Hi Jonas, next job: a six-axis robot arm for die casting cells. The firms that build those cells want to buy the arm from us and stand it at the injection end, where it ladles aluminium from the furnace into the machine, up to 15 kg a shot. It comes with its ladle and a pedestal. Their cells are laid out for a robot mounting face 1.2 m above the floor, and the pedestal's foot has to fit a foundation 1.3 m across. Some of them will swap our ladle for a much bigger tool, or for a gripper that goes in between die halves 500 mm apart. So I want 150 kg at the tool flange, 2.2 m reach to the wrist centre, a flange to ISO 9409-1-160, and one power and one signal connection for their tool on the upper arm.

It has to turn at least 300 degrees about its base, and a quarter turn should take no more than 2 s, fully loaded. The place is hot and dusty and gets sprayed with release agent, so IP67. If the power drops, the arm stays where it is, melt and all, and a fitter must be able to let each joint down with the drives off. Drives and safety controls stand in the buyer's cabinet, which gives us 400 V for the motors and 24 V. Arm, pedestal and ladle together stay under 1.8 t.

We'd sell about 600 a year, and I'd like each to cost us under €30,000 to make, cabinet not included. We're a machining and assembly shop. Our lathes take work up to 300 mm across and 350 mm long, and there's no money for steel dies for big parts.

The designer's answer:

**What the brief asks of the joints**

1. **Shoulder, worst case.** Stretched level, the flange is 975 + 909 + 200 = 2,084 mm from axis 2. The payload gives 150 x 9.81 x 2.084 = 3,070 N m. I estimate 476 kg of moving arm, ladle included, centred 1.02 m out: another 4,760. Together that is about 7,800 N m, to be confirmed by weighing.
2. **Base, worst case.** Nothing hangs on axis 1, so inertia decides: 150 x 2.40² + 476 x 1.34² = 1,720 kg m² at least.

**Holding up the shoulder**

3. **A spring balancer shares the load.** The reducer that suits this joint is rated 4,410 N m. Without help it would have to be 1.8 times as strong, with a motor to match. A counterweight giving the same relief at 0.5 m would weigh about 760 kg and break the 1.8 t limit.
4. **Geometry.** The balancer hangs on trunnions behind the shoulder and pulls a pin 120 mm from axis 2. With the arm upright, pin and trunnions line up and the springs give no torque. At 90 degrees they pull 31.4 kN on a lever of 119 mm, so 3,730 N m.
5. **Three nested springs.** Wires of 24, 20 and 17 mm give 40.4 + 31.5 + 29.3 = 101 N/mm in a 254 mm bore. They carry 18 kN upright and 40 kN at 140 degrees. The preload matters because the stretched arm already asks 87% of its 7,800 N m at 60 degrees.
6. **What is left for the drive.** I estimate 4,340 N m at worst, near 60 and -65 degrees. The motor gives 28 x 201 = 5,630 N m before losses, and the joint is rated 4,400.
7. **The path of that pull.** The crank pin, 40 mm across, is loaded 18 mm from its seat: 40.1 kN x 18.1 mm / 6,200 mm³ = 117 MPa. Each frame ear takes 20 kN, 200 mm above the deck. So the deck under the balancer has a second floor, 9 mm thick, that closes it to a box.

**Turning with cables inside**

8. **Axis 1 is hollow.** A coaxial motor would block the middle, so motor 1 stands 191 mm to one side and drives through 24:129 teeth and a hollow reducer, 191:1 in all. The harness rises through a 96 mm bore and twists there. A replaceable steel pin stops the joint just beyond ±170 degrees.
9. **Speed.** At the peak of 7,800 N m the loaded arm gains 4.5 rad/s² at best. It reaches 100 deg/s in 0.4 s, and a quarter turn takes about 1.3 s. With twice the inertia it would take 1.7 s.

**Elbow and a wrist for a 500 mm gap**

10. **The lower arm steps outward.** The forearm stays in the plane of axis 1, and its housing with the elbow reducer fills the space to the right. The lower arm therefore goes from 35 mm off that plane at the shoulder to 270 mm at the elbow.
11. **Axis 3** carries 150 x 9.81 x 1.109 = 1,630 N m of payload. Its 3,100 rating leaves 1,470 for the arm's own weight.
12. **Axis 4** turns a spindle with a 56 mm bore for cables, through two spur meshes, 75.5:1. With the wrist bent square, the payload asks 294 N m of 740.
13. **Axis 5 has its motor behind the fork.** A coaxial motor, 196 mm long on a fork face 116 mm out, would reach 312 mm from the middle before any reducer. With 193 mm on the other side that makes 505 mm, too wide for the dies. Three gear meshes (114:1) put the motor 278 mm back, and the wrist is 386 mm wide. The last mesh carries 1,000 N m / 0.099 m = 10.1 kN on a 44 mm face.
14. **Axis 6** turns the ladle, whose bowl lies 410 mm off the flange axis. With 15 kg of melt and about 20 kg of iron it asks 141 N m of 400.

**Motors, brakes and seals**

15. **Three motors, not six.** Axes 1 to 3 share one size, axes 4 and 5 a second, and axis 6 has a shortened version of it. We buy frameless stators and rotors and house them in sawn extrusion. The cost aim decides this: one large motor is made 1,800 times a year.
16. **Every motor has a spring-applied brake.** On axis 2, 50 x 201 = 10,050 N m; even half of that exceeds 4,340. Six buttons on the frame switch 24 V to one brake each.
17. **Sealing.** O-rings of 4 mm cord lie in 3.2 mm grooves at the reducers, sheet gaskets of 1.2 mm are squeezed to 1 under the covers of motors, gears, wrist and electronics, and lip seals run on the shafts. The sockets on the two connection plates would let water in from behind, so their backs are to be potted with a stiff resin once they are wired. The wires' PTFE must be etched there, as resin doesn't hold on it otherwise. The underside of the base and the cable cap behind axis 4 stay open.

**Making it**

- **Main links:** sand-cast ductile iron with cored rooms, mostly 7 to 9 mm walls and 3 mm stock on machined faces. At 600 a year patterns are affordable; steel dies are ruled out, and welding such hollow shapes would cost too much labour.
- **Covers, balancer housing and electronics box:** sand-cast A356, for less weight.
- **Gears:** 16MnCr5, hobbed, case-hardened, bores or seats ground. The centre gear is 327.5 mm across, too large for our lathes, so it is cut from plate and milled.
- **Forearm:** 394 mm long, also too much for the lathe; its seats are milled in circles and ground.
- **Keyed motor shafts, support shaft, hub, spindle, tool disc:** turned from 42CrMo4.
- **Springs:** coiled hot, ends ground, tempered, shot-peened.
- **Pedestal:** S235, an 8 mm rolled cone welded between a 30 mm top and a foot ring.
- **Flat steel covers and connection plates:** laser-cut 3 mm sheet, zinc plated.
- **Ladle:** cast iron with a refractory wash, on a bent steel bracket.
- **Bought:** four cycloidal reducers with their own main bearings, motor kits, brakes, resolvers, bearings, seals, sockets, clamps.

**Assembly and service**

1. Build the six motors on the bench.
2. Join gear case, reducer 1, centre gear, base and cable tube; lower the frame on and fit motor 1.
3. Fit reducer 2, its motor, the electronics box and the lower arm.
4. Close the balancer under a press, hang it on its trunnions and pin it with the arm upright. A screw through its end takes the springs off the pin, then and at service.
5. Hoist on the upper arm, then the wrist.
6. Thread the single harness, pot the sockets on the two connection plates and close the covers.
7. On site, bolt the base to the pedestal with twelve M24 and fit the ladle.

**Check against the brief**

- 15 kg shot: met; 6.4 litres of melt in a bowl of about 10. Slopping to be tested.
- Mounting face at 1.2 m: met, 1,200 mm.
- Foundation of 1.3 m: met, foot 1,120 mm. The base's tail overhangs it by 88 mm, above the pedestal.
- Die gap of 500 mm: met for the wrist, 386 mm across the fork. With the flange turned toward a die half it takes 346 mm, which leaves 154 for gripper and casting.
- Reach: met, 320 + 975 + 909 = 2,204 mm.
- 150 kg: to be tested. Axis 2 has only 60 N m in hand, with our ladle counted on top of the 150 kg. An arm 2% heavier would use that up, so it must be weighed before release, also against the 1,470 N m left on axis 3, and lightened if it asks too much. A heavy tool that stands far out from the flange must be derated; how far theirs do is a question to the buyers.
- Tool flange and tool connections: met; a 160 mm bolt circle and two M23 sockets.
- 300 degrees: met, 340. Quarter turn in 2 s: to be tested.
- IP67: missed as a whole. The cable rooms in base and forearm are open. Before release they must be closed, with a seal round every wire of the harness where it leaves them or enters the electronics box, as water would creep through inside its sleeve. Holding the harness there shortens the stretch that twists, so its life has to be tested. Motors, gear rooms, electronics box and potted sockets are to be tested.
- Heat and release agent: not shown. We need the cells' air temperature and the agent's name from the buyers, to work out the motors' heating and choose the gaskets' rubber, now NBR.
- Holding without power, letting joints down: to be tested.
- Supply from the cabinet: met, 400 V and 24 V.
- Under 1.8 t: met, 1,345 kg specified. Heavier castings could bring it near 1,480.
- Lathe limits and no steel dies for big parts: met. The widest turned piece, the axis 4 gear, is 271 mm across (limit 300); the longest, a large motor's shaft, is 312 mm (limit 350). The motor extrusions and the dampers need small tools of their own.
- €30,000: not costed; suppliers' prices must be gathered first. Shared motors, sand casting and the balancer serve it.

Trade-offs and open points: the springs see about 825 MPa at 140 degrees, so they need steel tempered to 1,500 MPa, and their fatigue life is still to be worked out. The balancer's bushes have no grease nipples; they must get them, or a self-lubricating lining. The pedestal top isn't faced after welding, so the base is shimmed on site. A fitted ladle takes the last few degrees of axis 5 while it points away from the forearm. Turned toward the forearm, its bracket, which rises 72 mm behind the flange face, meets the wrist at about 93 degrees instead of 130, so the settings that we deliver for the controller must hold axis 5 within 90 degrees while axis 6 has the bracket turned that way. The model doesn't have that limit yet, nor the potting, closed cable rooms and wire seals that IP67 needs.

design.py (build123d, millimetres) builds the pieces and their assembly, and ends with product, the parts list, where each made piece names the folder of its shop programs. Its other words: bodies: what moves as one, the first standing still; joins: how the copies of a body hold; joints: a tree, each at 0 in the pose drawn; loops: pins that close a linkage; couples: gears, screws, belts and cables; springs: their two ends; order: each copy with the way it comes from, and how far; show: about six seconds of the product at work; stands: false if it is held, hung or bolted down; mounted: what a wall, door or bench holds; yearly: how many are made in a year; spec: the ratings, loads, sizes and flows of such a product; drives: what moves each axis; tools: tool points with their payload; unit: two parts of one bought reducer or screw; harnesses: wires and cables with their ends, holds and runs, cut to length; tolerances: datums, sizes and fits that matter, by piece. Part 1 of 5:

FILE: design.py
"""Six-axis foundry robot, 150 kg at 2.2 m, with a ladle, on a pedestal.

Each link has a frame of its own: x forward, y to the robot's left, z up, with all axes at their zero marks.
Base and frame are measured from the base face on axis 1, the lower arm from axis 2, the arm housing from
axis 3, and forearm, wrist and tilt housing from the wrist centre. Turned pieces stand on their own z axis.
"""

import math
from collections import defaultdict, namedtuple
from functools import cache

from build123d import *


# ---------------------------------------------------------------- Axes
SHOULDER = (320, 680)
LOWER_ARM = 975
ELBOW_RISE = 200
FOREARM = 887
WRIST = 200
POSE = (83, 40, -31, 0, 81, 0)
RANGES = ((-170, 170), (-65, 140), (-115, 70), (-300, 300), (-130, 130), (-300, 300))
SPEEDS = (100, 90, 90, 150, 120, 190)
TORQUES = ((3100, 7800), (4400, 11000), (3100, 7800), (740, 1900), (1000, 2200), (400, 1020))  # rated, peak

# ---------------------------------------------------------------- Shop sizes
STOCK = 3  # on cast faces that are machined
WALL = 9  # of the iron castings
PLAY = 0.06  # off a pilot or a running journal
WIDE_PLAY = 0.16  # off a large milled pilot
TIGHT, SHRUNK = 0.02, 0.08  # on a pressed and on a shrunk seat
SNUG, SEATED = 0.01, 0.03  # on a small journal (k5) and round a ball bearing (K7); on a large journal (m6) and round a roller bearing (N7)
LEAD = 0.5  # lead-in chamfer
PILOT = 4  # depth of a pilot
GASKET, SQUEEZED = 1.2, 1
CORD, CORD_GROOVE = 4, (5, 3.2)  # O-rings: cord; width and depth of a face groove
PITCH = {3: 0.5, 4: 0.7, 5: 0.8, 6: 1, 8: 1.25, 10: 1.5, 12: 1.75, 16: 2, 20: 2.5, 24: 3}
CLEAR = {3: 3.4, 4: 4.5, 5: 5.5, 6: 6.6, 8: 9, 10: 11, 12: 13.5, 16: 17.5, 20: 22, 24: 26}
HEAD = {3: (5.5, 2.5), 4: (7, 3), 5: (8.5, 4), 6: (10, 5), 8: (13, 6), 10: (16, 8), 12: (18, 10), 16: (24, 14), 20: (30, 17)}  # ISO 4762
KEY, KEY_SEAT, KEYED_BORE = 6, 3.5, 22  # DIN 6885 key 6 x 6
Hub = namedtuple("Hub", "bore seat key height length depth rise")  # a gear shrunk on over a DIN 6885 key
LIGHT_HUB, HEAVY_HUB = Hub(KEYED_BORE, 22.04, KEY, KEY, 14, KEY_SEAT, 2.8), Hub(30, 30.06, 8, 7, 16, 4, 3.3)  # their seats hold 310 and 600 N m
OIL_PLUG = (12, 1.5, 10)  # DIN 908: thread, pitch, length
DOWEL_SLOT = (8, 6.02)  # in a cover, for the dowel that only clocks it

# ---------------------------------------------------------------- Pedestal
PEDESTAL = 1200
TOP_PLATE = (920, 300, 30)  # outside, hole, thickness
FOOT_RING = (1120, 820, 25)
ANCHORS = (1030, 8)  # circle, count
SHELL_RADII, SHELL_WALL, SHELL_SEAM = (470, 435), 8, 0.1  # the seam's gap in degrees
OPENINGS = ((240, 992, 358, 115), (239, 179, 146, 158))  # direction and height of the middle, width, height
SLEEVE = (25, 17, 30)
SLEEVES_AT = ((200, 272), (-200, -272))

# ---------------------------------------------------------------- Base
BOLT_CIRCLE, BOLT_ANGLES = 740, (40, 51.5, 63)
FOOT_RADIUS, FOOT_TOP, BOLT_SEAT, BELLY = 46, 90, 84, 8
DECK = ((282, -197, 40), (282, 197, 40), (155, 312, 40), (-155, 312, 40), (-282, 197, 40), (-282, -197, 40), (-155, -312, 40), (155, -312, 40))
DECK_TOP = 84
NECK_TOP, NECK_CEILING, NECK_SPIGOT = 195, 163, 200
BASE_DOME = ((0, 60), (304, 60), (304, 80), (212, 128, 50), (183, 150, 24), (181, NECK_TOP + STOCK), (104, NECK_TOP + STOCK), (103, NECK_TOP + PILOT + STOCK), (0, NECK_TOP + PILOT + STOCK))
BASE_ROOM = ((0, -9), (300, -9), (298, 72, 12), (206, 120, 40), (173, 145, 20), (171, NECK_CEILING - 2, 4), (51, NECK_CEILING - 2), (51, 220), (0, 220))
TAIL = ((-568, BELLY + 1, 6), (-240, BELLY + 1), (-240, 94), (-314, 94, 24), (-372, 200, 24), (-648, 200, 8))
TAIL_ROOM = ((-535, 17, 8), (-250, 17), (-250, 86), (-319, 86, 24), (-377, 191, 16), (-535, 191, 8))
TAIL_WIDTH, TAIL_WALL, TAIL_PAD = 460, 11, 203
PORCH_FACE, PORCH_ROOF = -547, 190
HATCH_AT, HATCH, HATCH_WINDOW = (-482, 0), (170, 380), (104, 320)
PANEL_AT, PANEL, PANEL_WINDOW = (0, 98), (390, 150), (330, 100)
SHEET = 3
POWER_INLET, SIGNAL_INLET, USER_INLET = (-90, 98), (20, 98), (100, 98)
INLET_WINDOW, INLET_SCREWS = (36, 64), (32, 83)  # heavy-duty bulkhead housing, size 10 B
BASE_EARTH = (30, (-500, -140))  # height and place of its boss
STOP_RADIUS, STOP_PIN = 292, (32, 135, 335)  # the pin's diameter, lower and upper end

# ---------------------------------------------------------------- Axis 1, inside
Gear = namedtuple("Gear", "module teeth shift")
PINION_1, CENTRE_GEAR = Gear(2.5, 24, 0), Gear(2.5, 129, 0)
BACKLASH = 0.1
REDUCER_1_RATIO = 35.6
REDUCER_1 = dict(body=412, flange=460, pilot=383, carrier=340, bore=138, under=202, seat=250, top=300)
CARRIER_1_SCREWS, CASE_1_SCREWS = (280, 16), (432, 32)
GEAR_CASE_Z, GEAR_CASE_RADIUS, RIB_RADIUS, RIB_WIDTH, RIBS = (265, 345), 246, 261, 26, 32
PINION_ROOM = 74
DRAIN_RIB = 2  # counted from the front, so that the stop pin's lug leaves the plug free
O_RINGS = {"Case": 472, "Pilot": 399, "Bolt": 22, "Neck": 228, "Tube": 107, "Shoulder": 396, "Elbow": 339, "Spindle": 90, "Tilt": 154, "Large motor": 118, "Small motor": 78}  # across their middles
CENTRE_GEAR_Z, CENTRE_GEAR_BORE, CENTRE_GEAR_SCREWS = (312, 334), 130, (165, 6)
TUBE, TUBE_BORE, TUBE_FLANGE, TUBE_TOP, TUBE_SCREWS = 110, 96, (150, 10), 403, (132, 4)

# ---------------------------------------------------------------- Frame
PLATE_TOP = 400
FRAME_PLATE = ((0, 0, 268), (338, -88, -50), (415, 30, 40), (415, 170, 40), (60, 240, 42), (-60, 240, 42), (-470, 85, 36), (-470, -358, 36), (-310, -358, 36))
FRAME_RIBS = (15, 168, 200, 216, 232)  # under the deck, by their angles
CRADLE_FLOOR = (FRAME_RIBS[1], 258)  # between these angles it closes the deck to a box, which bears the balancer's pull
FLOOR_WINDOWS = (50, (700, 900), (184, 208, 224))  # for the cores of that box: diameter, circles, angles
STOP_LUG = (42, 36)  # its half widths behind the stop pin and in front of it
STOP_ROOT = ((-25, FRAME_RIBS[0]), 335)  # the deck is solid over that lug: between these angles, out to this radius
FRAME_SCREWS = (424, (50, 125, 140, 175, 197, 219, 241, 263, 285, 307, 329, 351))  # circle, angles
EYE_BOSS = 56  # for a lifting eye, down to the deck's lower edge
MOTOR_1_SEAT = 365
RING_2, RING_2_Y, MOTOR_2_SEAT = 238, (7, 120), 123
TOWER = ((104, 385), (452, 385), (482, 440, 30), (540, 650, 40), (300, 820, 40), (14, 768, 28), (14, 700, 28), (92, 630, 60))
TOWER_ROOM = ((113, 400, 6), (450, 400, 6), (473, 443, 20), (510, 580), (104, 580))
TOWER_POCKET = ((25, 706, 6), (80, 706, 6), (96, 772, 6), (25, 758, 12))
WEB = ((-470, 385), (130, 385), (130, 700), (-60, 700, 30), (-150, 640, 60), (-470, 640))
WEB_Y = (44, 58)
TRUNNION, BALANCER_Y = (-450, 600), -195
EAR_RADIUS, EAR_INSIDE, EAR_OUTSIDE = 72, 168, 210  # the last two from the balancer's middle
DAMPERS_2 = (272, (-79, 154))  # radius, angles from upright
BOX_AT, BOX, BOX_DEPTH, BOX_WALL, BOX_LID = (330, 502), (230, 176), 84, 5, 6
BOX_EARS = (0, 0, 26, 0)  # off the middle of each side

# ---------------------------------------------------------------- Solid cycloidal reducers, along z from the case's seat
Reducer = namedtuple("Reducer", "ratio flange thick body sunk carrier proud motor case_screws screw carrier_screws carrier_screw")
REDUCER_2 = Reducer(201, 472, 38, 380, 78, 300, 46, 116, (430, 24), 12, (250, tuple(group + 32 + 13.5 * k for group in (180, 300, 60) for k in range(6))), 16)
REDUCER_3 = Reducer(201, 400, 42, 325, 74, 245, 50, 106, (364, 16), 12, (200, 15), 16)
REDUCER_6 = Reducer(81, 192, 18, 150, 32, 130, 24, 56, (174, 8), 8, (72, 8), 10)
HUB_GRIP = 32  # under the heads of the M16 screws

# ---------------------------------------------------------------- Lower arm: height, outer and inner side, half depth, fullness
ARM_ROWS = (
    (-20, -150, -60, 150, 3),
    (45, -250, -48, 168, 3.4),
    (120, -308, -44, 170, 3.8),
    (235, -356, -44, 152, 4),
    (372, -398, -58, 130, 4),
    (510, -421, -114, 126, 4),
    (600, -432, -168, 128, 4),
    (680, -438, -198, 134, 4),
    (790, -443, -205, 150, 3.8),
    (900, -442, -206, 172, 3.2),
    (985, -432, -212, 178, 2.8),
    (1060, -408, -226, 158, 2.6),
    (1120, -370, -246, 112, 2.4),
    (1156, -322, -276, 44, 2.2),
)
ARM_WALL = 7
HUB_2_FACE, HUB_2_BACK, HUB_3_FACE = -35, -168, -270
HUB_3, RECESS_2, RECESS_3, SCOOP = 198, 146, 122, 210  # radii
CABLE_HOLE = (-30, 470, 84)
DAMPERS_3 = (-107, 107)

# ---------------------------------------------------------------- Balancer, along x from its trunnions
# Its springs are preloaded to 18 kN with the lower arm upright.
CRANK = 120
BARREL, BARREL_BORE, BARREL_X, NOSE_END = 136, 127, (-180, 361), 392
SPRING_SEAT = 345
LEMON = ((128, 5, 37), (0, 0, 146), (0, 116, 50), (0, 0, 146), (-128, 5, 37), (0, -14, 152))
LEMON_SCREWS = ((0, 148), (0, -148), (147, 22), (-147, 22), (144, -28), (-144, -28), (100, -104), (-100, -104))
SPRINGS = {"Outer": (24, 248, 7.25, 720), "Middle": (20, 196, 9.25, 690), "Inner": (17, 152, 11.5, 630)}  # wire, outside, active coils, free length
JACK_BOSS = (30, 24)  # inside the end: its diameter, and the length of its thread
ROD, ROD_LENGTH, EYE = 40, 732, (38, 32, 70)  # the eye's radius, thickness and shank
BUSH = (48, 26, 60, 2)  # seat and its length, collar and its thickness
BUSH_CLOSES = 0.06  # its bore, when it is pressed in
PIN_FLANGE, PIN_SCREWS, CRANK_SEAT = (84, 10), (64, 4), 50

# ---------------------------------------------------------------- Arm housing and axis 4
RING_3, RING_3_FACE, MOTOR_3_SEAT = 200, -224, -118
AXIS_4 = (0, ELBOW_RISE)
MOTOR_4_SEAT, CASE_4_FLOOR, CASE_4_RIM, COVER_4_BACK, CAP_BACK, TUBE_END = -80, -102, -173, -214, -266, 200
CASE_4, LOBE = 160, (220, 116)  # radius round axis 4; the lobe's distance and radius
RIM = 17
CAP, CAP_SCREWS = 148, (130, (30, 150, 270))
HOUSING_ROWS = ((-185, -150, 150, -60, 170, 2.4), (-130, -150, 156, -70, 256, 2.6), (-70, -132, 162, 10, 280, 3), (0, -110, 160, 62, 270, 3), (70, -92, 140, 130, 240, 2.6))  # y, x from and to, z from and to, fullness
NECK_ROOM = (  # cored between ring and tube: x, and the corners of its section
    (-72, ((-90, 134, 8), (-122, 134, 8), (-156, 182, 10), (-118, 234, 20), (-90, 244, 8))),
    (0, ((-90, 150, 8), (-117, 150, 8), (-155, 201, 10), (-120, 248, 20), (-90, 262, 8))),
    (60, ((-90, 134, 8), (-117, 134, 8), (-155, 189, 10), (-118, 241, 20), (-90, 254, 8))),
    (120, ((-90, 90, 8), (-120, 90, 8), (-150, 148, 10), (-114, 208, 20), (-90, 226, 8))),
)
GUSSET_ROOM, GUSSET_X = ((-118, 124, 6), (-118, 2, 10), (-66, 48, 60), (10, 100, 4), (0, 110, 4)), (91, 120)
STOP_3 = 22.5  # the stop lug's angle from upright
MOTOR_PINION, WHEEL_4, PINION_4, GEAR_4 = Gear(1.25, 17, 0), Gear(1.25, 144, 0), Gear(2.5, 12, 0.4), Gear(2.5, 107, -0.4)
SPINDLE_END, SPINDLE_FACE, SPINDLE_BORE, SPINDLE_SCREWS = -200, 88, 56, (114, 10)
GEAR_4_BORE, GEAR_4_HUB, LOCK_NUT = 85, 60, (80, 105, 15)  # KM 16
FRONT_BEARING_X = 148
USER_PLATE_X, USER_PLATE_Y, USER_PLATE_FOOT, USER_OUTLETS = 92, -84, 44, ((35, -160), (85, -160))

# ---------------------------------------------------------------- Wrist
WRIST_FACE, WRIST_FLANGE, WRIST_PILOT, WRIST_SCREWS = -405, 230, 150, (206, 12)
CHEEK = ((0, 0, 121), (-300, 44, 66), (-300, -44, 66))
RIM_5, CROWN_5 = 146, 192  # each side of the middle
FORK = (-102, 86)
THROAT, MOTOR_5_SEAT, MOTOR_ROOM = 170, 92, 126
WHEEL_5A, PINION_5A, WHEEL_5B, PINION_5B, GEAR_5 = Gear(1.25, 85, 0), Gear(2, 15, 0.3), Gear(2, 78, -0.3), Gear(3, 15, 0.4), Gear(3, 66, -0.4)
FORK_WALL = 30
GEAR_5_RIM, GEAR_5_RECESS = (22, 66), 140  # from the end of its hub; the rim reaches in over the boss of its bearing
HUB_5_FLANGE, HUB_5_PILOT, RIM_5_SCREWS, RIM_5_SEAT = (134, 40, 50), (90, 55), (116, 16), 58  # diameters and levels
UNIT_5B_FLOOR, UNIT_5B_PAD = 100, (58, 80)  # the face of the second pinion's inner bearing; diameter and level of the pad behind it
SHIM = (80, 100, 1)  # DIN 988, its thickness picked to preload the bearings of axis 5
TILT_SIDES, TILT_BACK, TILT_FRONT, MOTOR_6_SEAT = (-100, 84), -50, 144, 88
TILT_SECTION = ((-8, 0), (172, 148))
GEAR_5_SCREWS, GEAR_5_DOWELS, SUPPORT_SCREWS = (56, (0, 45, 135, 180, 225, 315)), (56, (90, 270)), (58, (0, 62, 124, -62, -124))
COVER_6_SCREWS = ((70, 34), (70, -34), (-78, 40), (-78, -40))
ZERO_PLATE, ZERO_SCREWS = (46, 26, 1.5), ((0, 7), (0, -7))
TOOL_FLANGE, TOOL_BORE, TOOL_CIRCLE = 200, 100, 160  # ISO 9409-1-160-11-M12

# ---------------------------------------------------------------- Ladle: depth, middle and radius of the bowl, middle and radius of the lip
LADLE_ROWS = ((0, 315, 142, 45, 26), (-70, 315, 139, 122, 36), (-135, 312, 124, 200, 48), (-185, 308, 90, 262, 46), (-208, 306, 44, 290, 30))
LADLE_X, LADLE_WALL = 262, 8
BRACKET, BRACKET_BEND, BRACKET_TAB, LADLE_BOLTS = 10, 12, (120, 165, 295, 72), ((200, 50), (265, 50))  # the tab's face, sides and top

# ---------------------------------------------------------------- Servo motors, along z from the flange's face
Motor = namedtuple("Motor", "name side notch bolt bolt_size pilot bore gap stack end_turns brake brake_length room tie tie_size")
LARGE = Motor("Large", 144, (59, 44), 58, 10, 110, 130, 96, 144, 9, 94, 40, 14, (64, 34), 5)  # with a coil on each tooth
SMALL = Motor("Small", 116, (48, 35), 47, 8, 70, 104, 70, 70, 8.75, 74, 26, 22, (52, 27), 4)
SHORT = SMALL._replace(name="Short", stack=36, end_turns=4.5)
MOTOR_FLANGE, STATOR_Z, SHIELD, RESOLVER, LID = 20, 28, 16, (37, 20, 54), 5  # the resolver's body, length and flange
STATOR_SEAT, STATOR_RELIEF = 146, 0.4  # where the centring bore ends at most, and how much wider it goes on, filled with epoxy
NOSE, NOSE_KEY = 56, 32
BRAKE_SEAT = 18.04  # u6, for the brake hub's bore of 18 H7
DISC_SPRING, SPRING_ROOM = (25.5, 41.6, 0.5, 1.1), 0.8  # for a 6004: bore, outside, thickness, height as drawn; the gap that it presses in
LUG = 0.8  # a ring terminal under an earth screw
SOCKETS = {"M23": (20, 1.5, 26, 20), "M17": (16, 1.5, 21, 10), "M12": (12, 1, 16, 10)}  # thread, pitch, body, height

# ---------------------------------------------------------------- Bearings and seals: bore, outside, width
BEARINGS = {"6205": (25, 52, 15), "6004": (20, 42, 12), "NJ203": (17, 40, 12), "NJ204": (20, 47, 14), "32018": (90, 140, 32), "32928": (140, 190, 32), "32916": (80, 110, 20)}
ROLLER_RINGS = {"NJ203": (22.1, 25), "NJ204": (26.5, 29.7)}  # the inner ring's race and rib
END_FLOAT = 0.4  # of a gear unit between its two roller bearings
SEALS = {"Motor seal": (25, 40, 7), "Axis 1 seal": (110, 130, 12), "Forearm seal": (160, 190, 15), "Spindle seal": (75, 95, 10), "Axis 5 seal": (80, 100, 8)}

# ---------------------------------------------------------------- Fittings
DAMPER, DAMPER_BACK = (50, 40, 20), 24  # and the thickness of the cast lug behind it
LIMITER = (12, 6, 15.6, 8)  # the sleeve in a damper: diameter and end of its shank, then of its flange
BONDED_SEAL = (6.2, 11, 1)
BLIND_NUT = (5.4, 1.4, 8, 10)  # diameter and length of its shank, then of its body
CLAMPS = {"Trunk clamp": (20, 50, 36, 33), "Branch clamp": (13, 42, 32, 26), "Lead clamp": (10, 37, 26, 20)}  # DIN 3015: bore, length, height, screw spacing
GROMMET, SEALING_CAP = (9, 36, 12), (25, 7)
MEASURING_BOARD, MEASURING_AT = (146, 84), (20, -32)  # in the box
BRAKE_BOARD, BRAKE_AT, BUTTON_PITCH = (146, 52), (20, 48), 21
BOARD_HEIGHTS, BOARD = (20, 70), 1.6
BATTERY, BATTERY_AT = (30, 54, 17), (-80, -38)


# ================================================================ Sketches, sites and features
CUTS = []  # the features of the piece last built, for its programs
ADD, CUT = Mode.ADD, Mode.SUBTRACT


def polar(radius, angle, at=(0, 0)):
    return (at[0] + radius * math.cos(math.radians(angle)), at[1] + radius * math.sin(math.radians(angle)))


def circle_of(diameter, angles, at=(0, 0)):
    """Points on a circle, at the angles given or so many evenly spaced."""
    if isinstance(angles, int):
        angles = [360 * (k + 0.5) / angles for k in range(angles)]
    return [polar(diameter / 2, angle, at) for angle in angles]


def corners_of(size, at=(0, 0), inset=0):
    return [(at[0] + i * (size[0] / 2 - inset), at[1] + j * (size[1] / 2 - inset)) for i, j in ((1, 1), (-1, 1), (-1, -1), (1, -1))]


def plane(axis, level):
    """The sketch plane across an axis. Its points are (y, z), (x, z) or (x, y)."""
    return {"X": Plane.YZ.offset(level), "Y": Plane.XZ.offset(-level), "Z": Plane.XY.offset(level)}[axis]


def site(side, level, at=(0, 0)):
    """A place on a face that looks toward side, such as "-Y"."""
    sketch = plane(side[1], level)
    return Plane(sketch.from_local_coords(tuple(at)), sketch.x_dir, [int(side[0] + "1") * (axis == side[1]) for axis in "XYZ"])


def sites(side, level, points):
    return [site(side, level, at) for at in points]


def around(place, points, lift=0):
    """Sites at points of another site."""
    return [Plane(place.from_local_coords((*at, lift)), place.x_dir, place.z_dir) for at in points]


def outline(corners):
    """A polygon of corners (u, v), or (u, v, radius) where they are rounded."""
    points, turns = [Vector(*corner[:2]) for corner in corners], []
    for k, (corner, point) in enumerate(zip(corners, points)):
        back, on = (points[k - 1] - point).normalized(), (points[(k + 1) % len(points)] - point).normalized()
        if len(corner) == 2 or not corner[2]:
            turns.append([point])
            continue
        half = math.acos(back.dot(on)) / 2
        leg = corner[2] / math.tan(half)
        turns.append([point + back * leg, point + (back + on).normalized() * corner[2] * (1 / math.sin(half) - 1), point + on * leg])
    return joined(turns)


def belt(circles, grow=0):
    """The outline of a belt laid anticlockwise round circles (u, v, radius); a negative radius bends it inward."""
    circles = [(u, v, radius + grow) for u, v, radius in circles]
    normals = [math.degrees(math.atan2(b[1] - a[1], b[0] - a[0]) - math.acos((a[2] - b[2]) / math.dist(a[:2], b[:2]))) for a, b in zip(circles, circles[1:] + circles[:1])]
    turns = []
    for k, (u, v, radius) in enumerate(circles):
        sweep = (normals[k] - normals[k - 1]) % 360 - 360 * (radius < 0)
        turns.append([Vector(*polar(radius, normals[k - 1] + sweep * part, (u, v))) for part in (0, 0.5, 1)])
    return joined(turns)


def on_rim(circles, points):
    """The nearest points on the middle of a case's rim."""
    middle = belt(circles, -RIM / 2).outer_wire()
    return [tuple(round(value, 1) for value in middle.closest_points(Vector(*at))[0])[:2] for at in points]


def joined(turns):
    edges = []
    for turn, following in zip(turns, turns[1:] + turns[:1]):
        if len(turn) == 3:
            edges.append(Edge.make_three_point_arc(*turn))
        if (turn[-1] - following[0]).length > 1e-6:
            edges.append(Edge.make_line(turn[-1], following[0]))
    return Face(Wire(edges))


def disc(diameter, at=(0, 0)):
    return Face(Wire.make_circle(diameter / 2, Plane((*at, 0))))


def oblong(size, at=(0, 0), radius=0):
    return outline([(*corner, radius) for corner in corners_of(size, at)])


def sector(angles, inside, outside):
    """The part of a ring between two angles, a quarter turn apart at most, and between two radii."""
    return ((outline([(0, 0), *circle_of(4 * outside, angles)]) & disc(2 * outside)) - disc(2 * inside)).face()


def prism(axis, start, end, sketch, rounds=(0, 0), draft=0):
    """A sketch extruded along an axis, with the edges of its two ends rounded."""
    base = plane(axis, start)
    way = plane(axis, end).origin - base.origin
    face = base * sketch
    solid = Solid.extrude(face, way)
    if draft:
        walls = [wall for wall in solid.faces() if abs(wall.normal_at().dot(base.z_dir)) < 0.01]
        solid = solid.draft(walls, Plane(base.origin, z_dir=way), draft)
    for level, radius in zip((start, end), rounds):
        if radius:
            solid = solid.fillet(radius, [edge for edge in solid.edges() if all(abs(getattr(edge @ t, axis) - level) < 1e-4 for t in (0, 0.4))])
    return solid


def pad(axis, start, end, sketch, rounds=(0, 0), draft=0, mode=ADD):
    add(prism(axis, start, end, sketch, rounds, draft), mode=mode)


def spun(axis, profile, at=(0, 0)):
    """A profile of corners (radius, level) revolved about an axis."""
    centre = site("+" + axis, 0, at)
    radial = -centre.y_dir if axis == "X" else centre.y_dir
    return Solid.revolve(Plane(centre.origin, radial, radial.cross(centre.z_dir)) * outline(profile), 360, Axis(centre.origin, centre.z_dir))


def spin(axis, profile, at=(0, 0), mode=ADD):
    add(spun(axis, profile, at), mode=mode)


def boss(place, size, depth, radius=6):
    """A flat seat under a site."""
    extrude(place * oblong(size, radius=radius), depth, dir=-place.z_dir)


def damper_seats(seats, size, depth):
    """The seats of the dampers at the two ends of a range, each with the lug that it is squeezed against."""
    for seat, side in zip(seats, (1, -1)):
        boss(seat, size, depth)
        boss(around(seat, [(0, side * (DAMPER[1] + 1 + DAMPER_BACK) / 2)], DAMPER[2])[0], (size[0] - 2, DAMPER_BACK), depth + DAMPER[2] + 2)


def screw_notches(axis, floor, top, sketch, points, width):
    """Cast notches in a cover's side, which take the heads of its screws."""
    for at in points:
        beyond = 2 * sketch.outer_wire().closest_points(Vector(*at))[0] - Vector(*at)
        pad(axis, floor, top, belt([(*at, width / 2), (beyond.X, beyond.Y, width / 2 + 3)]), draft=-1.5, mode=CUT)


def oval(axis, level, u0, u1, v0, v1, fullness):
    """A section between an ellipse (2) and a rectangle (6 and more)."""
    points = []
    for k in range(24):
        u, v = polar(1, 15 * k - 90)
        reach = (abs(u) ** fullness + abs(v) ** fullness) ** (-1 / fullness)
        points.append(plane(axis, level).from_local_coords(((u0 + u1 + (u1 - u0) * u * reach) / 2, (v0 + v1 + (v1 - v0) * v * reach) / 2)))
    return Wire([Edge.make_spline(points, periodic=True, parameters=list(range(25)))])


def sculpted(axis, rows):
    return Solid.make_loft([oval(axis, *row) for row in rows])


def rough(casting):
    """Starts a piece from its casting."""
    CUTS.append(dict(kind="casting", shape=casting))
    add(casting)


def hollow(kind, places, profile, **sizes):
    places = places if isinstance(places, list) else [places]
    CUTS.append(dict(kind=kind, places=places, **sizes))
    tool = spun("Z", profile)
    add([place.location * tool for place in places], mode=CUT)


def point_of(diameter, angle=140):
    return diameter / 2 / math.tan(math.radians(angle / 2))


def drill(places, diameter, depth):
    radius = diameter / 2
    hollow("drill", places, [(0, 0), (radius, 0), (radius, -depth), (0, -depth - point_of(diameter))], d=diameter, depth=depth)


def ream(places, diameter, depth, in_jig=False):
    radius, pilot = diameter / 2, diameter - 0.25
    drilled, angle = (depth + 0.5, 118) if in_jig else (depth + 1, 140)
    hollow("ream", places, [(0, 0), (radius, 0), (radius, -depth), (pilot / 2, -depth), (pilot / 2, -drilled), (0, -drilled - point_of(pilot, angle))], d=diameter, depth=depth, pilot=pilot, drilled=drilled)


def tap(places, size, depth, pitch=None, drilled=None):
    pitch = pitch or PITCH[size]
    pilot, drilled = size - pitch, drilled or depth + 2 * pitch
    profile = [(0, 0), (size / 2, 0), (size / 2, -depth), (pilot / 2, -depth), (pilot / 2, -drilled), (0, -drilled - point_of(pilot))]
    hollow("tap", places, profile, d=size, depth=depth, pitch=pitch, pilot=pilot, drilled=drilled)


def spot_face(places, diameter, height):
    """A flat seat at each site, sunk from so high above it."""
    hollow("spot", places, [(0, 0), (diameter / 2, 0), (diameter / 2, height), (0, height)], d=diameter, height=height)


def bore(places, diameter, depth, lead=LEAD, ground=False):
    radius = diameter / 2
    mouth = [(radius + lead, 0), (radius, -lead)] if lead else [(radius, 0)]
    hollow("bore", places, [(0, 0), *mouth, (radius, -depth), (0, -depth)], d=diameter, depth=depth, lead=lead, ground=ground)


def face_off(places, diameter, island=0, height=2 * STOCK, ground=False):
    """Clears a disc, or a ring round an island, down to each site."""
    hollow("face", places, [(island / 2, 0), (diameter / 2, 0), (diameter / 2, height), (island / 2, height)], d=diameter, island=island, height=height, ground=ground)


def skim(place, size, height=2 * STOCK):
    """Clears a rectangle down to the site."""
    CUTS.append(dict(kind="skim", places=[place], size=size, height=height))
    extrude(place * oblong(size, radius=10), height, dir=place.z_dir, mode=CUT)


def window(place, size, depth, radius=8):  # the cutter rounds its corners
    CUTS.append(dict(kind="window", places=[place], size=size, depth=depth, d=2 * radius))
    extrude(place * oblong(size, radius=radius), depth, dir=-place.z_dir, mode=CUT)


def rim_face(side, level, circles):
    """Clears the rim of a case whose outline is a belt round the circles."""
    sketch, box = plane(side[1], level), belt(circles).bounding_box()
    CUTS.append(dict(kind="rim", places=[site(side, level, tuple(box.center())[:2])], size=tuple(box.size)[:2], height=2 * STOCK, path=(sketch * belt(circles, -RIM / 2)).outer_wire()))
    extrude(sketch * belt(circles, 1.5), 2 * STOCK, dir=site(side, level).z_dir, mode=CUT)


def cord_groove(place, diameter):
    width, depth = CORD_GROOVE
    face_off(place.offset(-depth), diameter - CORD + 2 * width, diameter - CORD, depth)


def bearing_pocket(places, spare=0, number="NJ204"):
    """A blind seat for a roller bearing, whose floor clears the inner ring."""
    _, outside, width = BEARINGS[number]
    bore(places, outside - SEATED, width + spare)
    bore([place.offset(-width - spare) for place in places], outside - 8, 1, lead=0)


def oil_hole(places, through):
    size, pitch, length = OIL_PLUG
    tap(places, size, length + 2, pitch, through)


def slot(length, width):
    return belt([(length / 2 - width / 2, 0, width / 2), (width / 2 - length / 2, 0, width / 2)])


def key_site(diameter, level):
    return Plane((diameter / 2, 0, level), (0, 0, 1), (1, 0, 0))


def key_seat(diameter, level, length, width=KEY, depth=KEY_SEAT):
    place, width = key_site(diameter, level), width - TIGHT  # P9
    CUTS.append(dict(kind="slot", places=[place], length=length, width=width, depth=depth))
    extrude(place.offset(1) * slot(length, width), depth + 1, dir=-place.z_dir, mode=CUT)


def dowel_seats(side, level, dowels):
    """In a cover: a reamed hole for the second dowel, and for the first a slot that points to it."""
    far, near = sites(side, level, dowels)
    place = Plane(far.origin, near.origin - far.origin, far.z_dir)
    ream(near, 6, 10)
    CUTS.append(dict(kind="slot", title="dowel slot", places=[place], length=DOWEL_SLOT[0], width=DOWEL_SLOT[1], depth=11))
    extrude(place * slot(*DOWEL_SLOT), 11, dir=-place.z_dir, mode=CUT)


def keyway(diameter, start, end, width=KEY, rise=2.8):
    CUTS.append(dict(kind="keyway", width=width, to=diameter / 2 + rise, start=start, end=end))
    pad("Z", start, end, oblong((diameter / 2 + rise, width), (diameter / 4 + rise / 2, 0)), mode=CUT)


def stepped(start, steps, inward=False):
    """Corners (radius, level) of steps (diameter, end), with a lead-in on each edge that stands out."""
    sense, corners = -1 if inward else 1, []
    for k, (diameter, end) in enumerate(steps):
        radius = diameter / 2
        before, after = (sense * (diameter - steps[n][0]) / 2 if 0 <= n < len(steps) else 9 for n in (k - 1, k + 1))
        corners += [(radius - sense * LEAD, start), (radius, start + LEAD)] if before > 1.9 * LEAD else [(radius, start)]
        corners += [(radius, end - LEAD), (radius - sense * LEAD, end)] if after > 1.9 * LEAD else [(radius, end)]
        start = end
    return corners


def turn(start, steps, bores=(), ground=()):
    """A turned piece along z: steps and bores are (diameter, end); the diameters in ground are ground."""
    CUTS.append(dict(kind="turn", start=start, steps=steps, bores=bores, ground=ground))
    inside = stepped(start, bores, inward=True) if bores else [(0, start), (0, steps[-1][1])]
    revolve(Plane.XZ * outline(stepped(start, steps) + inside[::-1]), Axis.Z)


def relief(diameter, start, end):
    """A wider stretch inside a bore."""
    CUTS.append(dict(kind="relief", d=diameter, start=start, end=end))
    pad("Z", start, end, disc(diameter), mode=CUT)


def groove(diameter, start, end, outside):
    CUTS.append(dict(kind="groove", d=diameter, start=start, end=end, outside=outside))
    spin("Z", [(diameter / 2, start), (outside / 2 + 1, start), (outside / 2 + 1, end), (diameter / 2, end)], mode=CUT)


def tip_of(gear):
    return gear.module * (gear.teeth + 2 + 2 * gear.shift)


def centres(pinion, wheel):
    return pinion.module * (pinion.teeth + wheel.teeth) / 2


def hob(gear, start, end):
    """Cuts involute teeth of 20 degrees, with a tooth on +x."""
    CUTS.append(dict(kind="teeth", gear=gear, start=start, end=end))
    module, count, shift = gear
    pressure, pitch = math.radians(20), module * count / 2
    base, root, tip = pitch * math.cos(pressure), pitch + module * (shift - 1.25), tip_of(gear) / 2 + 0.1

    def half_tooth(radius):
        angle = math.acos(min(base / radius, 1))
        thickness = module * (math.pi / 2 + 2 * shift * math.tan(pressure)) - BACKLASH
        return math.degrees(thickness / 2 / pitch + math.tan(pressure) - pressure - math.tan(angle) + angle)

    low = max(base, root)
    radii = [low + (tip - low) * part for part in (0, 0.1, 0.35, 0.65, 1)]
    rising = [Vector(*polar(radius, 360 / count - half_tooth(radius)), start) for radius in radii]
    falling = [Vector(*polar(radius, half_tooth(radius)), start) for radius in reversed(radii)]
    floor = [Vector(*polar(root, angle), start) for angle in (half_tooth(low), 180 / count, 360 / count - half_tooth(low))]
    edges = [Edge.make_spline(falling), Edge.make_three_point_arc(*floor), Edge.make_spline(rising), Edge.make_three_point_arc(rising[-1], Vector(*polar(tip, 180 / count), start), falling[0])]
    if root < base:
        edges += [Edge.make_line(falling[-1], floor[0]), Edge.make_line(floor[-1], rising[0])]
    gap = Solid.extrude(Face(Wire(edges)), (0, 0, end - start))
    add([gap.rotate(Axis.Z, 360 * k / count) for k in range(count)], mode=CUT)


def blank(sketch, holes, thickness):
    """A flat piece cut from sheet, lying on z = 0."""
    face = Face(sketch.outer_wire(), [hole.outer_wire() for hole in holes])
    CUTS.append(dict(kind="blank", face=face, thickness=thickness))
    extrude(face, thickness, dir=(0, 0, 1))


def holes_for(size, points):
    return [disc(CLEAR[size], at) for at in points]


def ring(inside, outside, start, end, mode=ADD):
    spin("Z", [(inside / 2, start), (outside / 2, start), (outside / 2, end), (inside / 2, end)], mode=mode)


def plain_holes(points, diameter, start, end):
    add([prism("Z", start, end, disc(diameter, at)) for at in points], mode=CUT)


# ================================================================ Places worked out from the sizes
BASE_BOLTS = [[(i * x, j * y) for x, y in circle_of(BOLT_CIRCLE, BOLT_ANGLES)][:: i * j] for i in (1, -1) for j in (1, -1)]
ALL_BOLTS = [at for foot in BASE_BOLTS for at in foot]
HATCH_SCREWS = [(x, y * part) for x, y in corners_of(HATCH, HATCH_AT, 12) for part in (1, 1 / 3)]
PANEL_SCREWS = corners_of(PANEL, PANEL_AT, 13) + [(0, PANEL_AT[1] + side * (PANEL[1] / 2 - 13)) for side in (1, -1)]
MOTOR_1_AT = (0, centres(PINION_1, CENTRE_GEAR))
UNIT_4_AT = (centres(PINION_4, GEAR_4), ELBOW_RISE)
MOTOR_4_AT = (UNIT_4_AT[0] + centres(MOTOR_PINION, WHEEL_4), ELBOW_RISE)
UNIT_5B_AT = (-centres(PINION_5B, GEAR_5), 0)
UNIT_5A_AT = (UNIT_5B_AT[0] - centres(PINION_5A, WHEEL_5B), 0)
MOTOR_5_AT = (UNIT_5A_AT[0] - centres(MOTOR_PINION, WHEEL_5A), 0)
CRANK_AT = polar(CRANK, math.degrees(math.atan2(TRUNNION[1] - SHOULDER[1], TRUNNION[0] - SHOULDER[0])))
CRANK_FACE = BALANCER_Y + EYE[1] / 2 + BUSH[3] + 0.1
CASE_4_OUTLINE = ((*AXIS_4, CASE_4), (138, ELBOW_RISE - 185, -60), (LOBE[0], ELBOW_RISE, LOBE[1]), (138, ELBOW_RISE + 185, -60))
COVER_4_SCREWS = on_rim(CASE_4_OUTLINE, circle_of(2 * CASE_4, range(60, 301, 40), AXIS_4) + circle_of(2 * LOBE[1], (-122, -80, -40, 0, 40, 80, 122), (LOBE[0], ELBOW_RISE)))
COVER_4_DOWELS = [polar(CASE_4 - RIM / 2, 160, AXIS_4), polar(LOBE[1] - RIM / 2, -20, (LOBE[0], ELBOW_RISE))]
COVER_5_SCREWS = on_rim(CHEEK, circle_of(2 * CHEEK[0][2], (-85, -30, 30, 85)) + [(x, side * z) for x, z in ((-140, 110), (-280, 110), (-360, 40)) for side in (1, -1)])
COVER_5_DOWELS = [(-70, 110), (-210, -105)]
BOX_SCREWS = corners_of((100, 104), (14, 4))
EARS = [Rot(0, 0, 90 * k) * Pos(BOX[k % 2] / 2, shift) for k, shift in enumerate(BOX_EARS)]
LID_SCREWS = corners_of(BOX, inset=9) + [tuple(round(value) for value in (ear * Pos(2, 0)).position)[:2] for ear in EARS]
BUTTONS = [(BRAKE_AT[0] + BUTTON_PITCH * (k - 2.5), BRAKE_AT[1] + 11) for k in range(6)]
GUARD_SCREWS = [(BRAKE_AT[0] + side * 74, BRAKE_AT[1] + 11) for side in (1, -1)]
USER_PLATE_SCREWS = [(USER_PLATE_X + 24, z) for z in (-54, -18)]

BOX_SEAT = Plane((BOX_AT[0], MOTOR_2_SEAT, BOX_AT[1]), (1, 0, 0), (0, 1, 0))
BOX_GLAND = site("-X", -BOX[0] / 2 - 3, (20, 52))
LIFTING_EYES = sites("+Z", PLATE_TOP + 3, [(-270, 150), (-262, -335)])
STOP_SCREW = site("+X", STOP_RADIUS + 38, (0, STOP_PIN[2] - 25))
CASE_DRAIN = Plane(Rot(0, 0, 360 * DRAIN_RIB / RIBS) * site("+X", RIB_RADIUS, (0, 308)).location)
FRAME_PLUGS = [site("+Z", PLATE_TOP - 1, (110, -90))] + sites("+Y", RING_2_Y[1] - 1, circle_of(330, (90, -10), SHOULDER))
HOUSING_PLUGS = sites("+Y", MOTOR_3_SEAT, [(-40, -100), (40, -100)]) + sites("+X", MOTOR_4_SEAT, [(170, ELBOW_RISE + side * 80) for side in (1, -1)])
WRIST_PLUGS = sites("+Y", CROWN_5 - 5, [(60, -20), (-250, 45)])
TILT_PLUGS = [site("+Z", 99, (113, 0)), site("-Z", -99, (113, 0))]  # their bosses meet the damper of axis 5
JACK_HOLE = site("-X", BARREL_X[0] - 66)  # with the lower arm upright, a screw put in here takes the springs off the crank pin
DAMPER_2_SEATS = [Plane(site("-Y", RING_2_Y[0], polar(DAMPERS_2[0], 90 - angle, SHOULDER)).origin, Vector(0, 0, 1).rotate(Axis.Y, angle), (0, -1, 0)) for angle in DAMPERS_2[1]]
DAMPER_3_SEATS = [Plane(Pos(0, HUB_3_FACE - 32, LOWER_ARM) * Rot(0, angle, 0) * Pos(0, 0, HUB_3 + 4) * Rot(0, 0, 90)) for angle in DAMPERS_3]
STOP_2 = site("+Y", -2, (0, DAMPERS_2[0] + 2))
THROAT_HOLES = sites("+X", 1 - THROAT, [(-46, 0), (46, 0)])
ZERO_SEAT = site("+Z", 99, (134, 0))
DAMPER_5_SEAT = site("+X", 2 - THROAT)

# The seats of the harness clamps: the harness runs along each seat's y.
CLAMP_BASE = Plane((-250, 0, 72), (0, 1, 0), (0, 0, -1))
CLAMP_FRAME = Plane((-115, WEB_Y[1] + 16, 622), (1, 0, 0), (0, 1, 0))
CLAMP_BACK = Plane((122, MOTOR_2_SEAT, 690), (1, 0, 0), (0, 1, 0))
CLAMP_NAPE = Plane(Pos(SHOULDER[0], 58, SHOULDER[1]) * Rot(0, -45, 0) * Pos(0, 0, RING_2 + 4) * Rot(0, 0, -90))

CLAMP_RING = Plane(Pos(SHOULDER[0], 58, SHOULDER[1]) * Rot(0, 15, 0) * Pos(0, 0, RING_2 + 12) * Rot(0, -20, 0) * Rot(0, 0, -90))
CLAMP_ARM = Plane((60, -52, 400), (0, 0, -1), (0, 1, 0))
CLAMP_ELBOW = Plane(Pos(0, -352, LOWER_ARM - 20) * Rot(130, 0, 0))
CLAMP_TOP = Plane((10, -140, 296), (1, 0, 0), (0, 0, 1))
CLAMP_SIDE = Plane((156, 121, ELBOW_RISE), (1, 0, 0), (0, 1, 0))
CLAMP_COVER = Plane(Pos(COVER_4_BACK - SQUEEZED, *AXIS_4) * Rot(-40, 0, 0) * Pos(0, 98, 0) * Rot(0, -90, 0))
CLAMP_LOBE = Plane((-125, 185, 76), (0, 1, 0), (0, 0, -1))
CLAMP_WRIST = Plane((-176, FORK[0] - FORK_WALL, 58), (0, 0, -1), (0, -1, 0))


def clamp_screws(seat, kind, lift=0):
    return around(seat, [(side * CLAMPS[kind][3] / 2, 0) for side in (1, -1)], lift)


def motor_bolts(motor):
    return corners_of((2 * motor.bolt, 2 * motor.bolt))


def motor_pads(seat, motor, wall):
    """On a casting: a ring and four feet for a motor's flange."""
    for place, diameter in [(seat, motor.pilot + 18)] + [(foot, 22) for foot in around(seat, motor_bolts(motor))]:
        extrude(place.offset(STOCK) * disc(diameter), wall + STOCK, dir=-seat.z_dir)


def motor_seat(seat, motor, wall=0, through=0):
    """With a wall, the pilot is bored so deep from this side. So many of the threads go through, outside the oil space."""
    face_off(seat, motor.pilot + 22, 0 if wall else motor.pilot - 18)
    spot_face(around(seat, motor_bolts(motor)), 26, 2 * STOCK)
    if wall:
        bore(seat, motor.pilot, wall)
    bolts = around(seat, motor_bolts(motor))
    if through:
        tap(bolts[:through], motor.bolt_size, 24)
        tap(bolts[through:], motor.bolt_size, 17.5, drilled=20)
    else:
        tap(bolts, motor.bolt_size, 18 if motor is LARGE else 13)


# ================================================================ Pedestal
def shell_wall(low, high):
    """The section of the rolled cone between two heights, cut square to the sheet."""
    foot, top = FOOT_RING[2], PEDESTAL - TOP_PLATE[2]
    lean = math.atan2(SHELL_RADII[0] - SHELL_RADII[1], top - foot)
    middle = [(SHELL_RADII[0] - SHELL_WALL / 2 - (z - foot) * math.tan(lean), z) for z in (low, high)]
    return [polar(side * SHELL_WALL / 2, math.degrees(lean), middle[end]) for side, end in ((-1, 0), (1, 0), (1, 1), (-1, 1))]


SHELL_Z = (FOOT_RING[2] + 0.12, PEDESTAL - TOP_PLATE[2] - 0.12)  # the leaning edges touch the plates


def rolled_cone():
    with BuildPart() as cone:
        revolve((Plane.XZ * outline(shell_wall(*SHELL_Z))).rotate(Axis.Z, 90 + SHELL_SEAM / 2), Axis.Z, 360 - SHELL_SEAM)
    return cone.part


def make_pedestal_shell():
    with BuildPart() as shell:
        add(rolled_cone())
        for angle, level, *size in OPENINGS:
            window(Plane((*polar(SHELL_RADII[0], angle), level), (0, 0, 1), (*polar(1, angle), 0)), size[::-1], size[0] / 4 - 2)
    return shell.part


def make_pedestal_foot():
    with BuildPart() as foot:
        blank(disc(FOOT_RING[0]), [disc(FOOT_RING[1])], FOOT_RING[2])
        drill(sites("+Z", FOOT_RING[2], circle_of(*ANCHORS)), 25, FOOT_RING[2] + 1)
    return foot.part


def make_pedestal_top():  # not faced after welding, so the feet are shimmed on site
    outside, hole, thickness = TOP_PLATE
    with BuildPart() as top:
        blank(disc(outside), [disc(hole)], thickness)
        tap(sites("+Z", thickness, ALL_BOLTS), 24, thickness + 7)
        ream(sites("+Z", thickness, SLEEVES_AT), SLEEVE[0], SLEEVE[2] / 2, in_jig=True)
    return top.part


def make_guide_sleeve():
    outside, inside, length = SLEEVE
    with BuildPart() as sleeve:
        turn(0, [(outside - PLAY, length)], [(inside, length)])
    return sleeve.part


# ================================================================ Base and axis 1
def foot_outline(foot, grow=0):
    return belt([(*at, FOOT_RADIUS) for at in (*foot, (foot[1][0] * 0.85, foot[1][1] * 0.85))], grow)


@cache
def base_casting():
    half = TAIL_WIDTH / 2
    with BuildPart() as base:
        pad("Z", BELLY, DECK_TOP, belt(DECK), (0, 12), draft=1.5)
        for foot in BASE_BOLTS:
            pad("Z", -STOCK, FOOT_TOP, foot_outline(foot), (0, 8), draft=1.5)
        spin("Z", BASE_DOME)
        add(prism("Y", -half, half, outline(TAIL)) & prism("X", -700, 0, outline([(-half, 0), (half, 0), (half - 3, 199, 16), (3 - half, 199, 16)])))
        boss(site("+Z", TAIL_PAD + STOCK, HATCH_AT), HATCH, 12, 12)
        pad("Z", 80, STOP_PIN[1] + 30, oblong((76, 46), (-STOP_RADIUS - 8, 0), 10), (0, 6), draft=2)  # the stop for axis 1
        # Cored rooms
        spin("Z", BASE_ROOM, mode=CUT)
        pad("Z", BELLY - 1, DECK_TOP - WALL, belt(DECK, -WALL - 1), (0, 6), mode=CUT)
        for foot in BASE_BOLTS:
            pad("Z", -9, DECK_TOP - WALL - 3, foot_outline(foot, -WALL - 1), (0, 6), mode=CUT)
        pad("Z", -9, BELLY, belt(DECK, -WALL - 1), mode=CUT)
        pad("Y", TAIL_WALL - half, half - TAIL_WALL, outline(TAIL_ROOM), mode=CUT)
        pad("X", -700, PORCH_FACE, oblong((TAIL_WIDTH - 24, 2 * PORCH_ROOF), radius=10), mode=CUT)
        pad("X", PORCH_FACE - 1, PORCH_FACE + 20, oblong(PANEL_WINDOW, PANEL_AT, 14), mode=CUT)
        pad("Z", 170, TAIL_PAD + 9, oblong(HATCH_WINDOW, (HATCH_AT[0] + 6, 0), 14), mode=CUT)
        # Columns under the bolts and sleeves
        for foot in BASE_BOLTS:
            pad("Z", -STOCK, DECK_TOP - 2, belt([(*at, 21) for at in foot]))
        for at in SLEEVES_AT:
            pad("Z", -STOCK, DECK_TOP - 2, disc(44, at))
        rib = prism("Y", -5, 5, outline([(160, NECK_CEILING), (176, NECK_CEILING), (178, 142), (208, 124), (300, 77), (356, 77), (356, 12), (300, 12)]))
        add([rib.rotate(Axis.Z, math.degrees(math.atan2(y, x))) for foot in BASE_BOLTS for x, y in foot[::2]])
        boss(CLAMP_BASE, (70, 40), 17)
        pad("Z", BELLY + 5, BASE_EARTH[0], disc(20, BASE_EARTH[1]), draft=2)
        pad("Y", -20, 20, outline([(-268, 84), (-232, 84), (-232, 112), (-268, 93)]))
    return base.part


def make_base():
    with BuildPart() as base:
        rough(base_casting())
        face_off(sites("-Z", 0, [foot[1] for foot in BASE_BOLTS]), 256)
        face_off(site("-Z", NECK_CEILING), TUBE_FLANGE[0] + 6)
        spot_face(sites("-Z", NECK_CEILING, circle_of(*CARRIER_1_SCREWS)), 28, 4)
        tap(sites("-Z", NECK_CEILING, circle_of(*TUBE_SCREWS)), 6, 13)
        ream(sites("-Z", 0, SLEEVES_AT), SLEEVE[0], SLEEVE[2] / 2 + 0.2)
        face_off(site("+Z", NECK_TOP + PILOT), NECK_SPIGOT + 20)
        face_off(site("+Z", NECK_TOP), 380, NECK_SPIGOT - PLAY)
        bore(site("+Z", NECK_TOP + PILOT), TUBE, NECK_TOP + PILOT - NECK_CEILING + 3)
        cord_groove(site("+Z", NECK_TOP), O_RINGS["Neck"])
        drill(sites("+Z", NECK_TOP, circle_of(*CARRIER_1_SCREWS)), CLEAR[16], HUB_GRIP + 3)
        face_off(sites("+Z", BOLT_SEAT, ALL_BOLTS), 52, height=12)
        drill(sites("-Z", -STOCK, ALL_BOLTS), 25, FOOT_TOP + 5)
        skim(site("+Z", TAIL_PAD, HATCH_AT), (HATCH[0] + 20, HATCH[1] + 20))
        tap(sites("+Z", TAIL_PAD, HATCH_SCREWS), 6, 22)
        tap(sites("-X", PORCH_FACE, PANEL_SCREWS), 6, 14)
        tap(clamp_screws(CLAMP_BASE, "Trunk clamp") + [site("+Z", *BASE_EARTH)], 6, 11)
    return base.part


def make_top_cover():
    with BuildPart() as cover:
        blank(oblong(HATCH, HATCH_AT, 12), holes_for(6, HATCH_SCREWS), SHEET)
    return cover.part


def socket_holes(points):
    return [disc(SOCKETS["M23"][0] + 0.4, at) for at in points]


def make_connector_plate():
    inlet = [oblong(INLET_WINDOW, POWER_INLET, 3)] + holes_for(4, corners_of(INLET_SCREWS, POWER_INLET))
    with BuildPart() as plate:
        blank(oblong(PANEL, PANEL_AT, 8), holes_for(6, PANEL_SCREWS) + inlet + socket_holes([SIGNAL_INLET, USER_INLET]), SHEET)
    return plate.part


@cache
def gear_case_casting():
    low, high = GEAR_CASE_Z[0] - STOCK, GEAR_CASE_Z[1] + STOCK
    inside = REDUCER_1["pilot"] / 2 - STOCK
    with BuildPart() as case:
        spin("Z", [(inside, low), (GEAR_CASE_RADIUS - 16, low), (GEAR_CASE_RADIUS - 14, high - 15, 4), (GEAR_CASE_RADIUS - 0.5, high - 13), (GEAR_CASE_RADIUS, high), (inside, high)])
        ring(2 * inside - 32, 2 * inside + 2, high - 33, high - 23)  # an inner rib, which also holds it on the mill
        rib = prism("Z", high, low + 10, oblong((40, RIB_WIDTH), (RIB_RADIUS - 20, 0), 7), (0, 4), draft=1.5)
        add([rib.rotate(Axis.Z, 360 * k / RIBS) for k in range(RIBS)])
    return case.part


def make_gear_case():
    low, high = GEAR_CASE_Z
    with BuildPart() as case:
        rough(gear_case_casting())
        face_off([site("-Z", low), site("+Z", high)], 2 * RIB_RADIUS + 16)
        bore(site("-Z", low), REDUCER_1["pilot"], REDUCER_1["top"] - low + 1)
        bore(site("+Z", high), REDUCER_1["pilot"], PILOT + 1)
        bore(site("+Z", high, MOTOR_1_AT), PINION_ROOM, 40, lead=0)
        cord_groove(site("+Z", high), O_RINGS["Case"])
        cord_groove(site("-Z", low), O_RINGS["Pilot"])
        spot_face(sites("+Z", high - CORD_GROOVE[1], circle_of(*FRAME_SCREWS)), O_RINGS["Bolt"] + CORD, CORD_GROOVE[1])
        tap(sites("-Z", low, circle_of(*CASE_1_SCREWS)), 10, 23)
        tap(sites("+Z", high - CORD_GROOVE[1], circle_of(*FRAME_SCREWS)), 16, 24)
        oil_hole(CASE_DRAIN, 76)
    return case.part


def make_cable_tube():
    flange, thickness = TUBE_FLANGE
    with BuildPart() as tube:
        turn(NECK_CEILING - thickness, [(flange, NECK_CEILING), (TUBE - PLAY, TUBE_TOP)], [(TUBE_BORE, TUBE_TOP)])
        groove(TUBE - 2 * CORD_GROOVE[1], NECK_CEILING + 15.65, NECK_CEILING + 20.35, TUBE)
        drill(sites("-Z", NECK_CEILING - thickness, circle_of(*TUBE_SCREWS)), CLEAR[6], thickness)
    return tube.part


def make_centre_gear():
    width = CENTRE_GEAR_Z[1] - CENTRE_GEAR_Z[0]
    screws = circle_of(*CENTRE_GEAR_SCREWS)
    with BuildPart() as gear:
        blank(disc(tip_of(CENTRE_GEAR) + 4), [disc(CENTRE_GEAR_BORE - 6)], width + STOCK)
        face_off(site("+Z", width), tip_of(CENTRE_GEAR) + 12)
        face_off(site("+Z", -0.5), tip_of(CENTRE_GEAR) + 42, tip_of(CENTRE_GEAR), width + 0.5)
        bore(site("+Z", width), CENTRE_GEAR_BORE, width + 0.5, ground=True)
        spot_face(sites("+Z", width - 8, screws), 15, 8 + STOCK)
        drill(sites("+Z", width - 8, screws), CLEAR[8], width - 8)
        hob(CENTRE_GEAR, 0, width)
    return gear.part


def make_axis_1_pinion():
    with BuildPart() as pinion:
        turn(5, [(40, 29), (tip_of(PINION_1), NOSE)], [(KEYED_BORE, NOSE)], ground=[KEYED_BORE])
        keyway(KEYED_BORE, 5, NOSE)
        hob(PINION_1, 29, NOSE)
    return pinion.part


def make_stop_pin():
    diameter, low, high = STOP_PIN
    with BuildPart() as pin:
        turn(low, [(diameter - PLAY, high)])
        groove(diameter - 6, high - 30, high - 20, diameter)
    return pin.part


# ================================================================ Frame
def ear_sites(distance):
    """Both trunnion ears, so far from the balancer's middle, looking outward."""
    return [site("+Y", BALANCER_Y + distance, TRUNNION), site("-Y", BALANCER_Y - distance, TRUNNION)]


def trunnion_ball(radius):
    """The room that the balancer sweeps between its ears."""
    return Pos(TRUNNION[0], BALANCER_Y, TRUNNION[1]) * Rot(90, 0, 0) * Solid.make_sphere(radius, angle1=-40, angle2=40)


@cache
def frame_core():
    low, ceiling = GEAR_CASE_Z[1] - 20, PLATE_TOP - WALL
    with BuildPart() as core:
        pad("Z", low, ceiling, belt(FRAME_PLATE, -WALL - 1), (0, 4))
        ring(2 * GEAR_CASE_RADIUS - 38, 2 * GEAR_CASE_RADIUS, low, ceiling, CUT)
        plain_holes(circle_of(FRAME_SCREWS[0] - 12, FRAME_SCREWS[1]), 48, low, ceiling)
        pad("Z", low, ceiling, oblong((LARGE.side + 26, LARGE.side + 26), MOTOR_1_AT, 22), mode=CUT)
        pad("Z", PLATE_TOP - 24, ceiling, disc(SEALS["Axis 1 seal"][1] + 20), mode=CUT)
        add([prism("Z", low, ceiling, oblong((400, 16), (GEAR_CASE_RADIUS + 195, 0))).rotate(Axis.Z, angle) for angle in FRAME_RIBS], mode=CUT)
        size, circles, angles = FLOOR_WINDOWS
        floor = sector(CRADLE_FLOOR, GEAR_CASE_RADIUS - 1, 700) - [disc(size, at) for circle in circles for at in circle_of(circle, angles)]
        pad("Z", low, GEAR_CASE_Z[1] + 2 + WALL, floor.face(), mode=CUT)
        pad("Z", low, ceiling, sector(STOP_ROOT[0], GEAR_CASE_RADIUS - 1, STOP_ROOT[1]), mode=CUT)
    return core.part
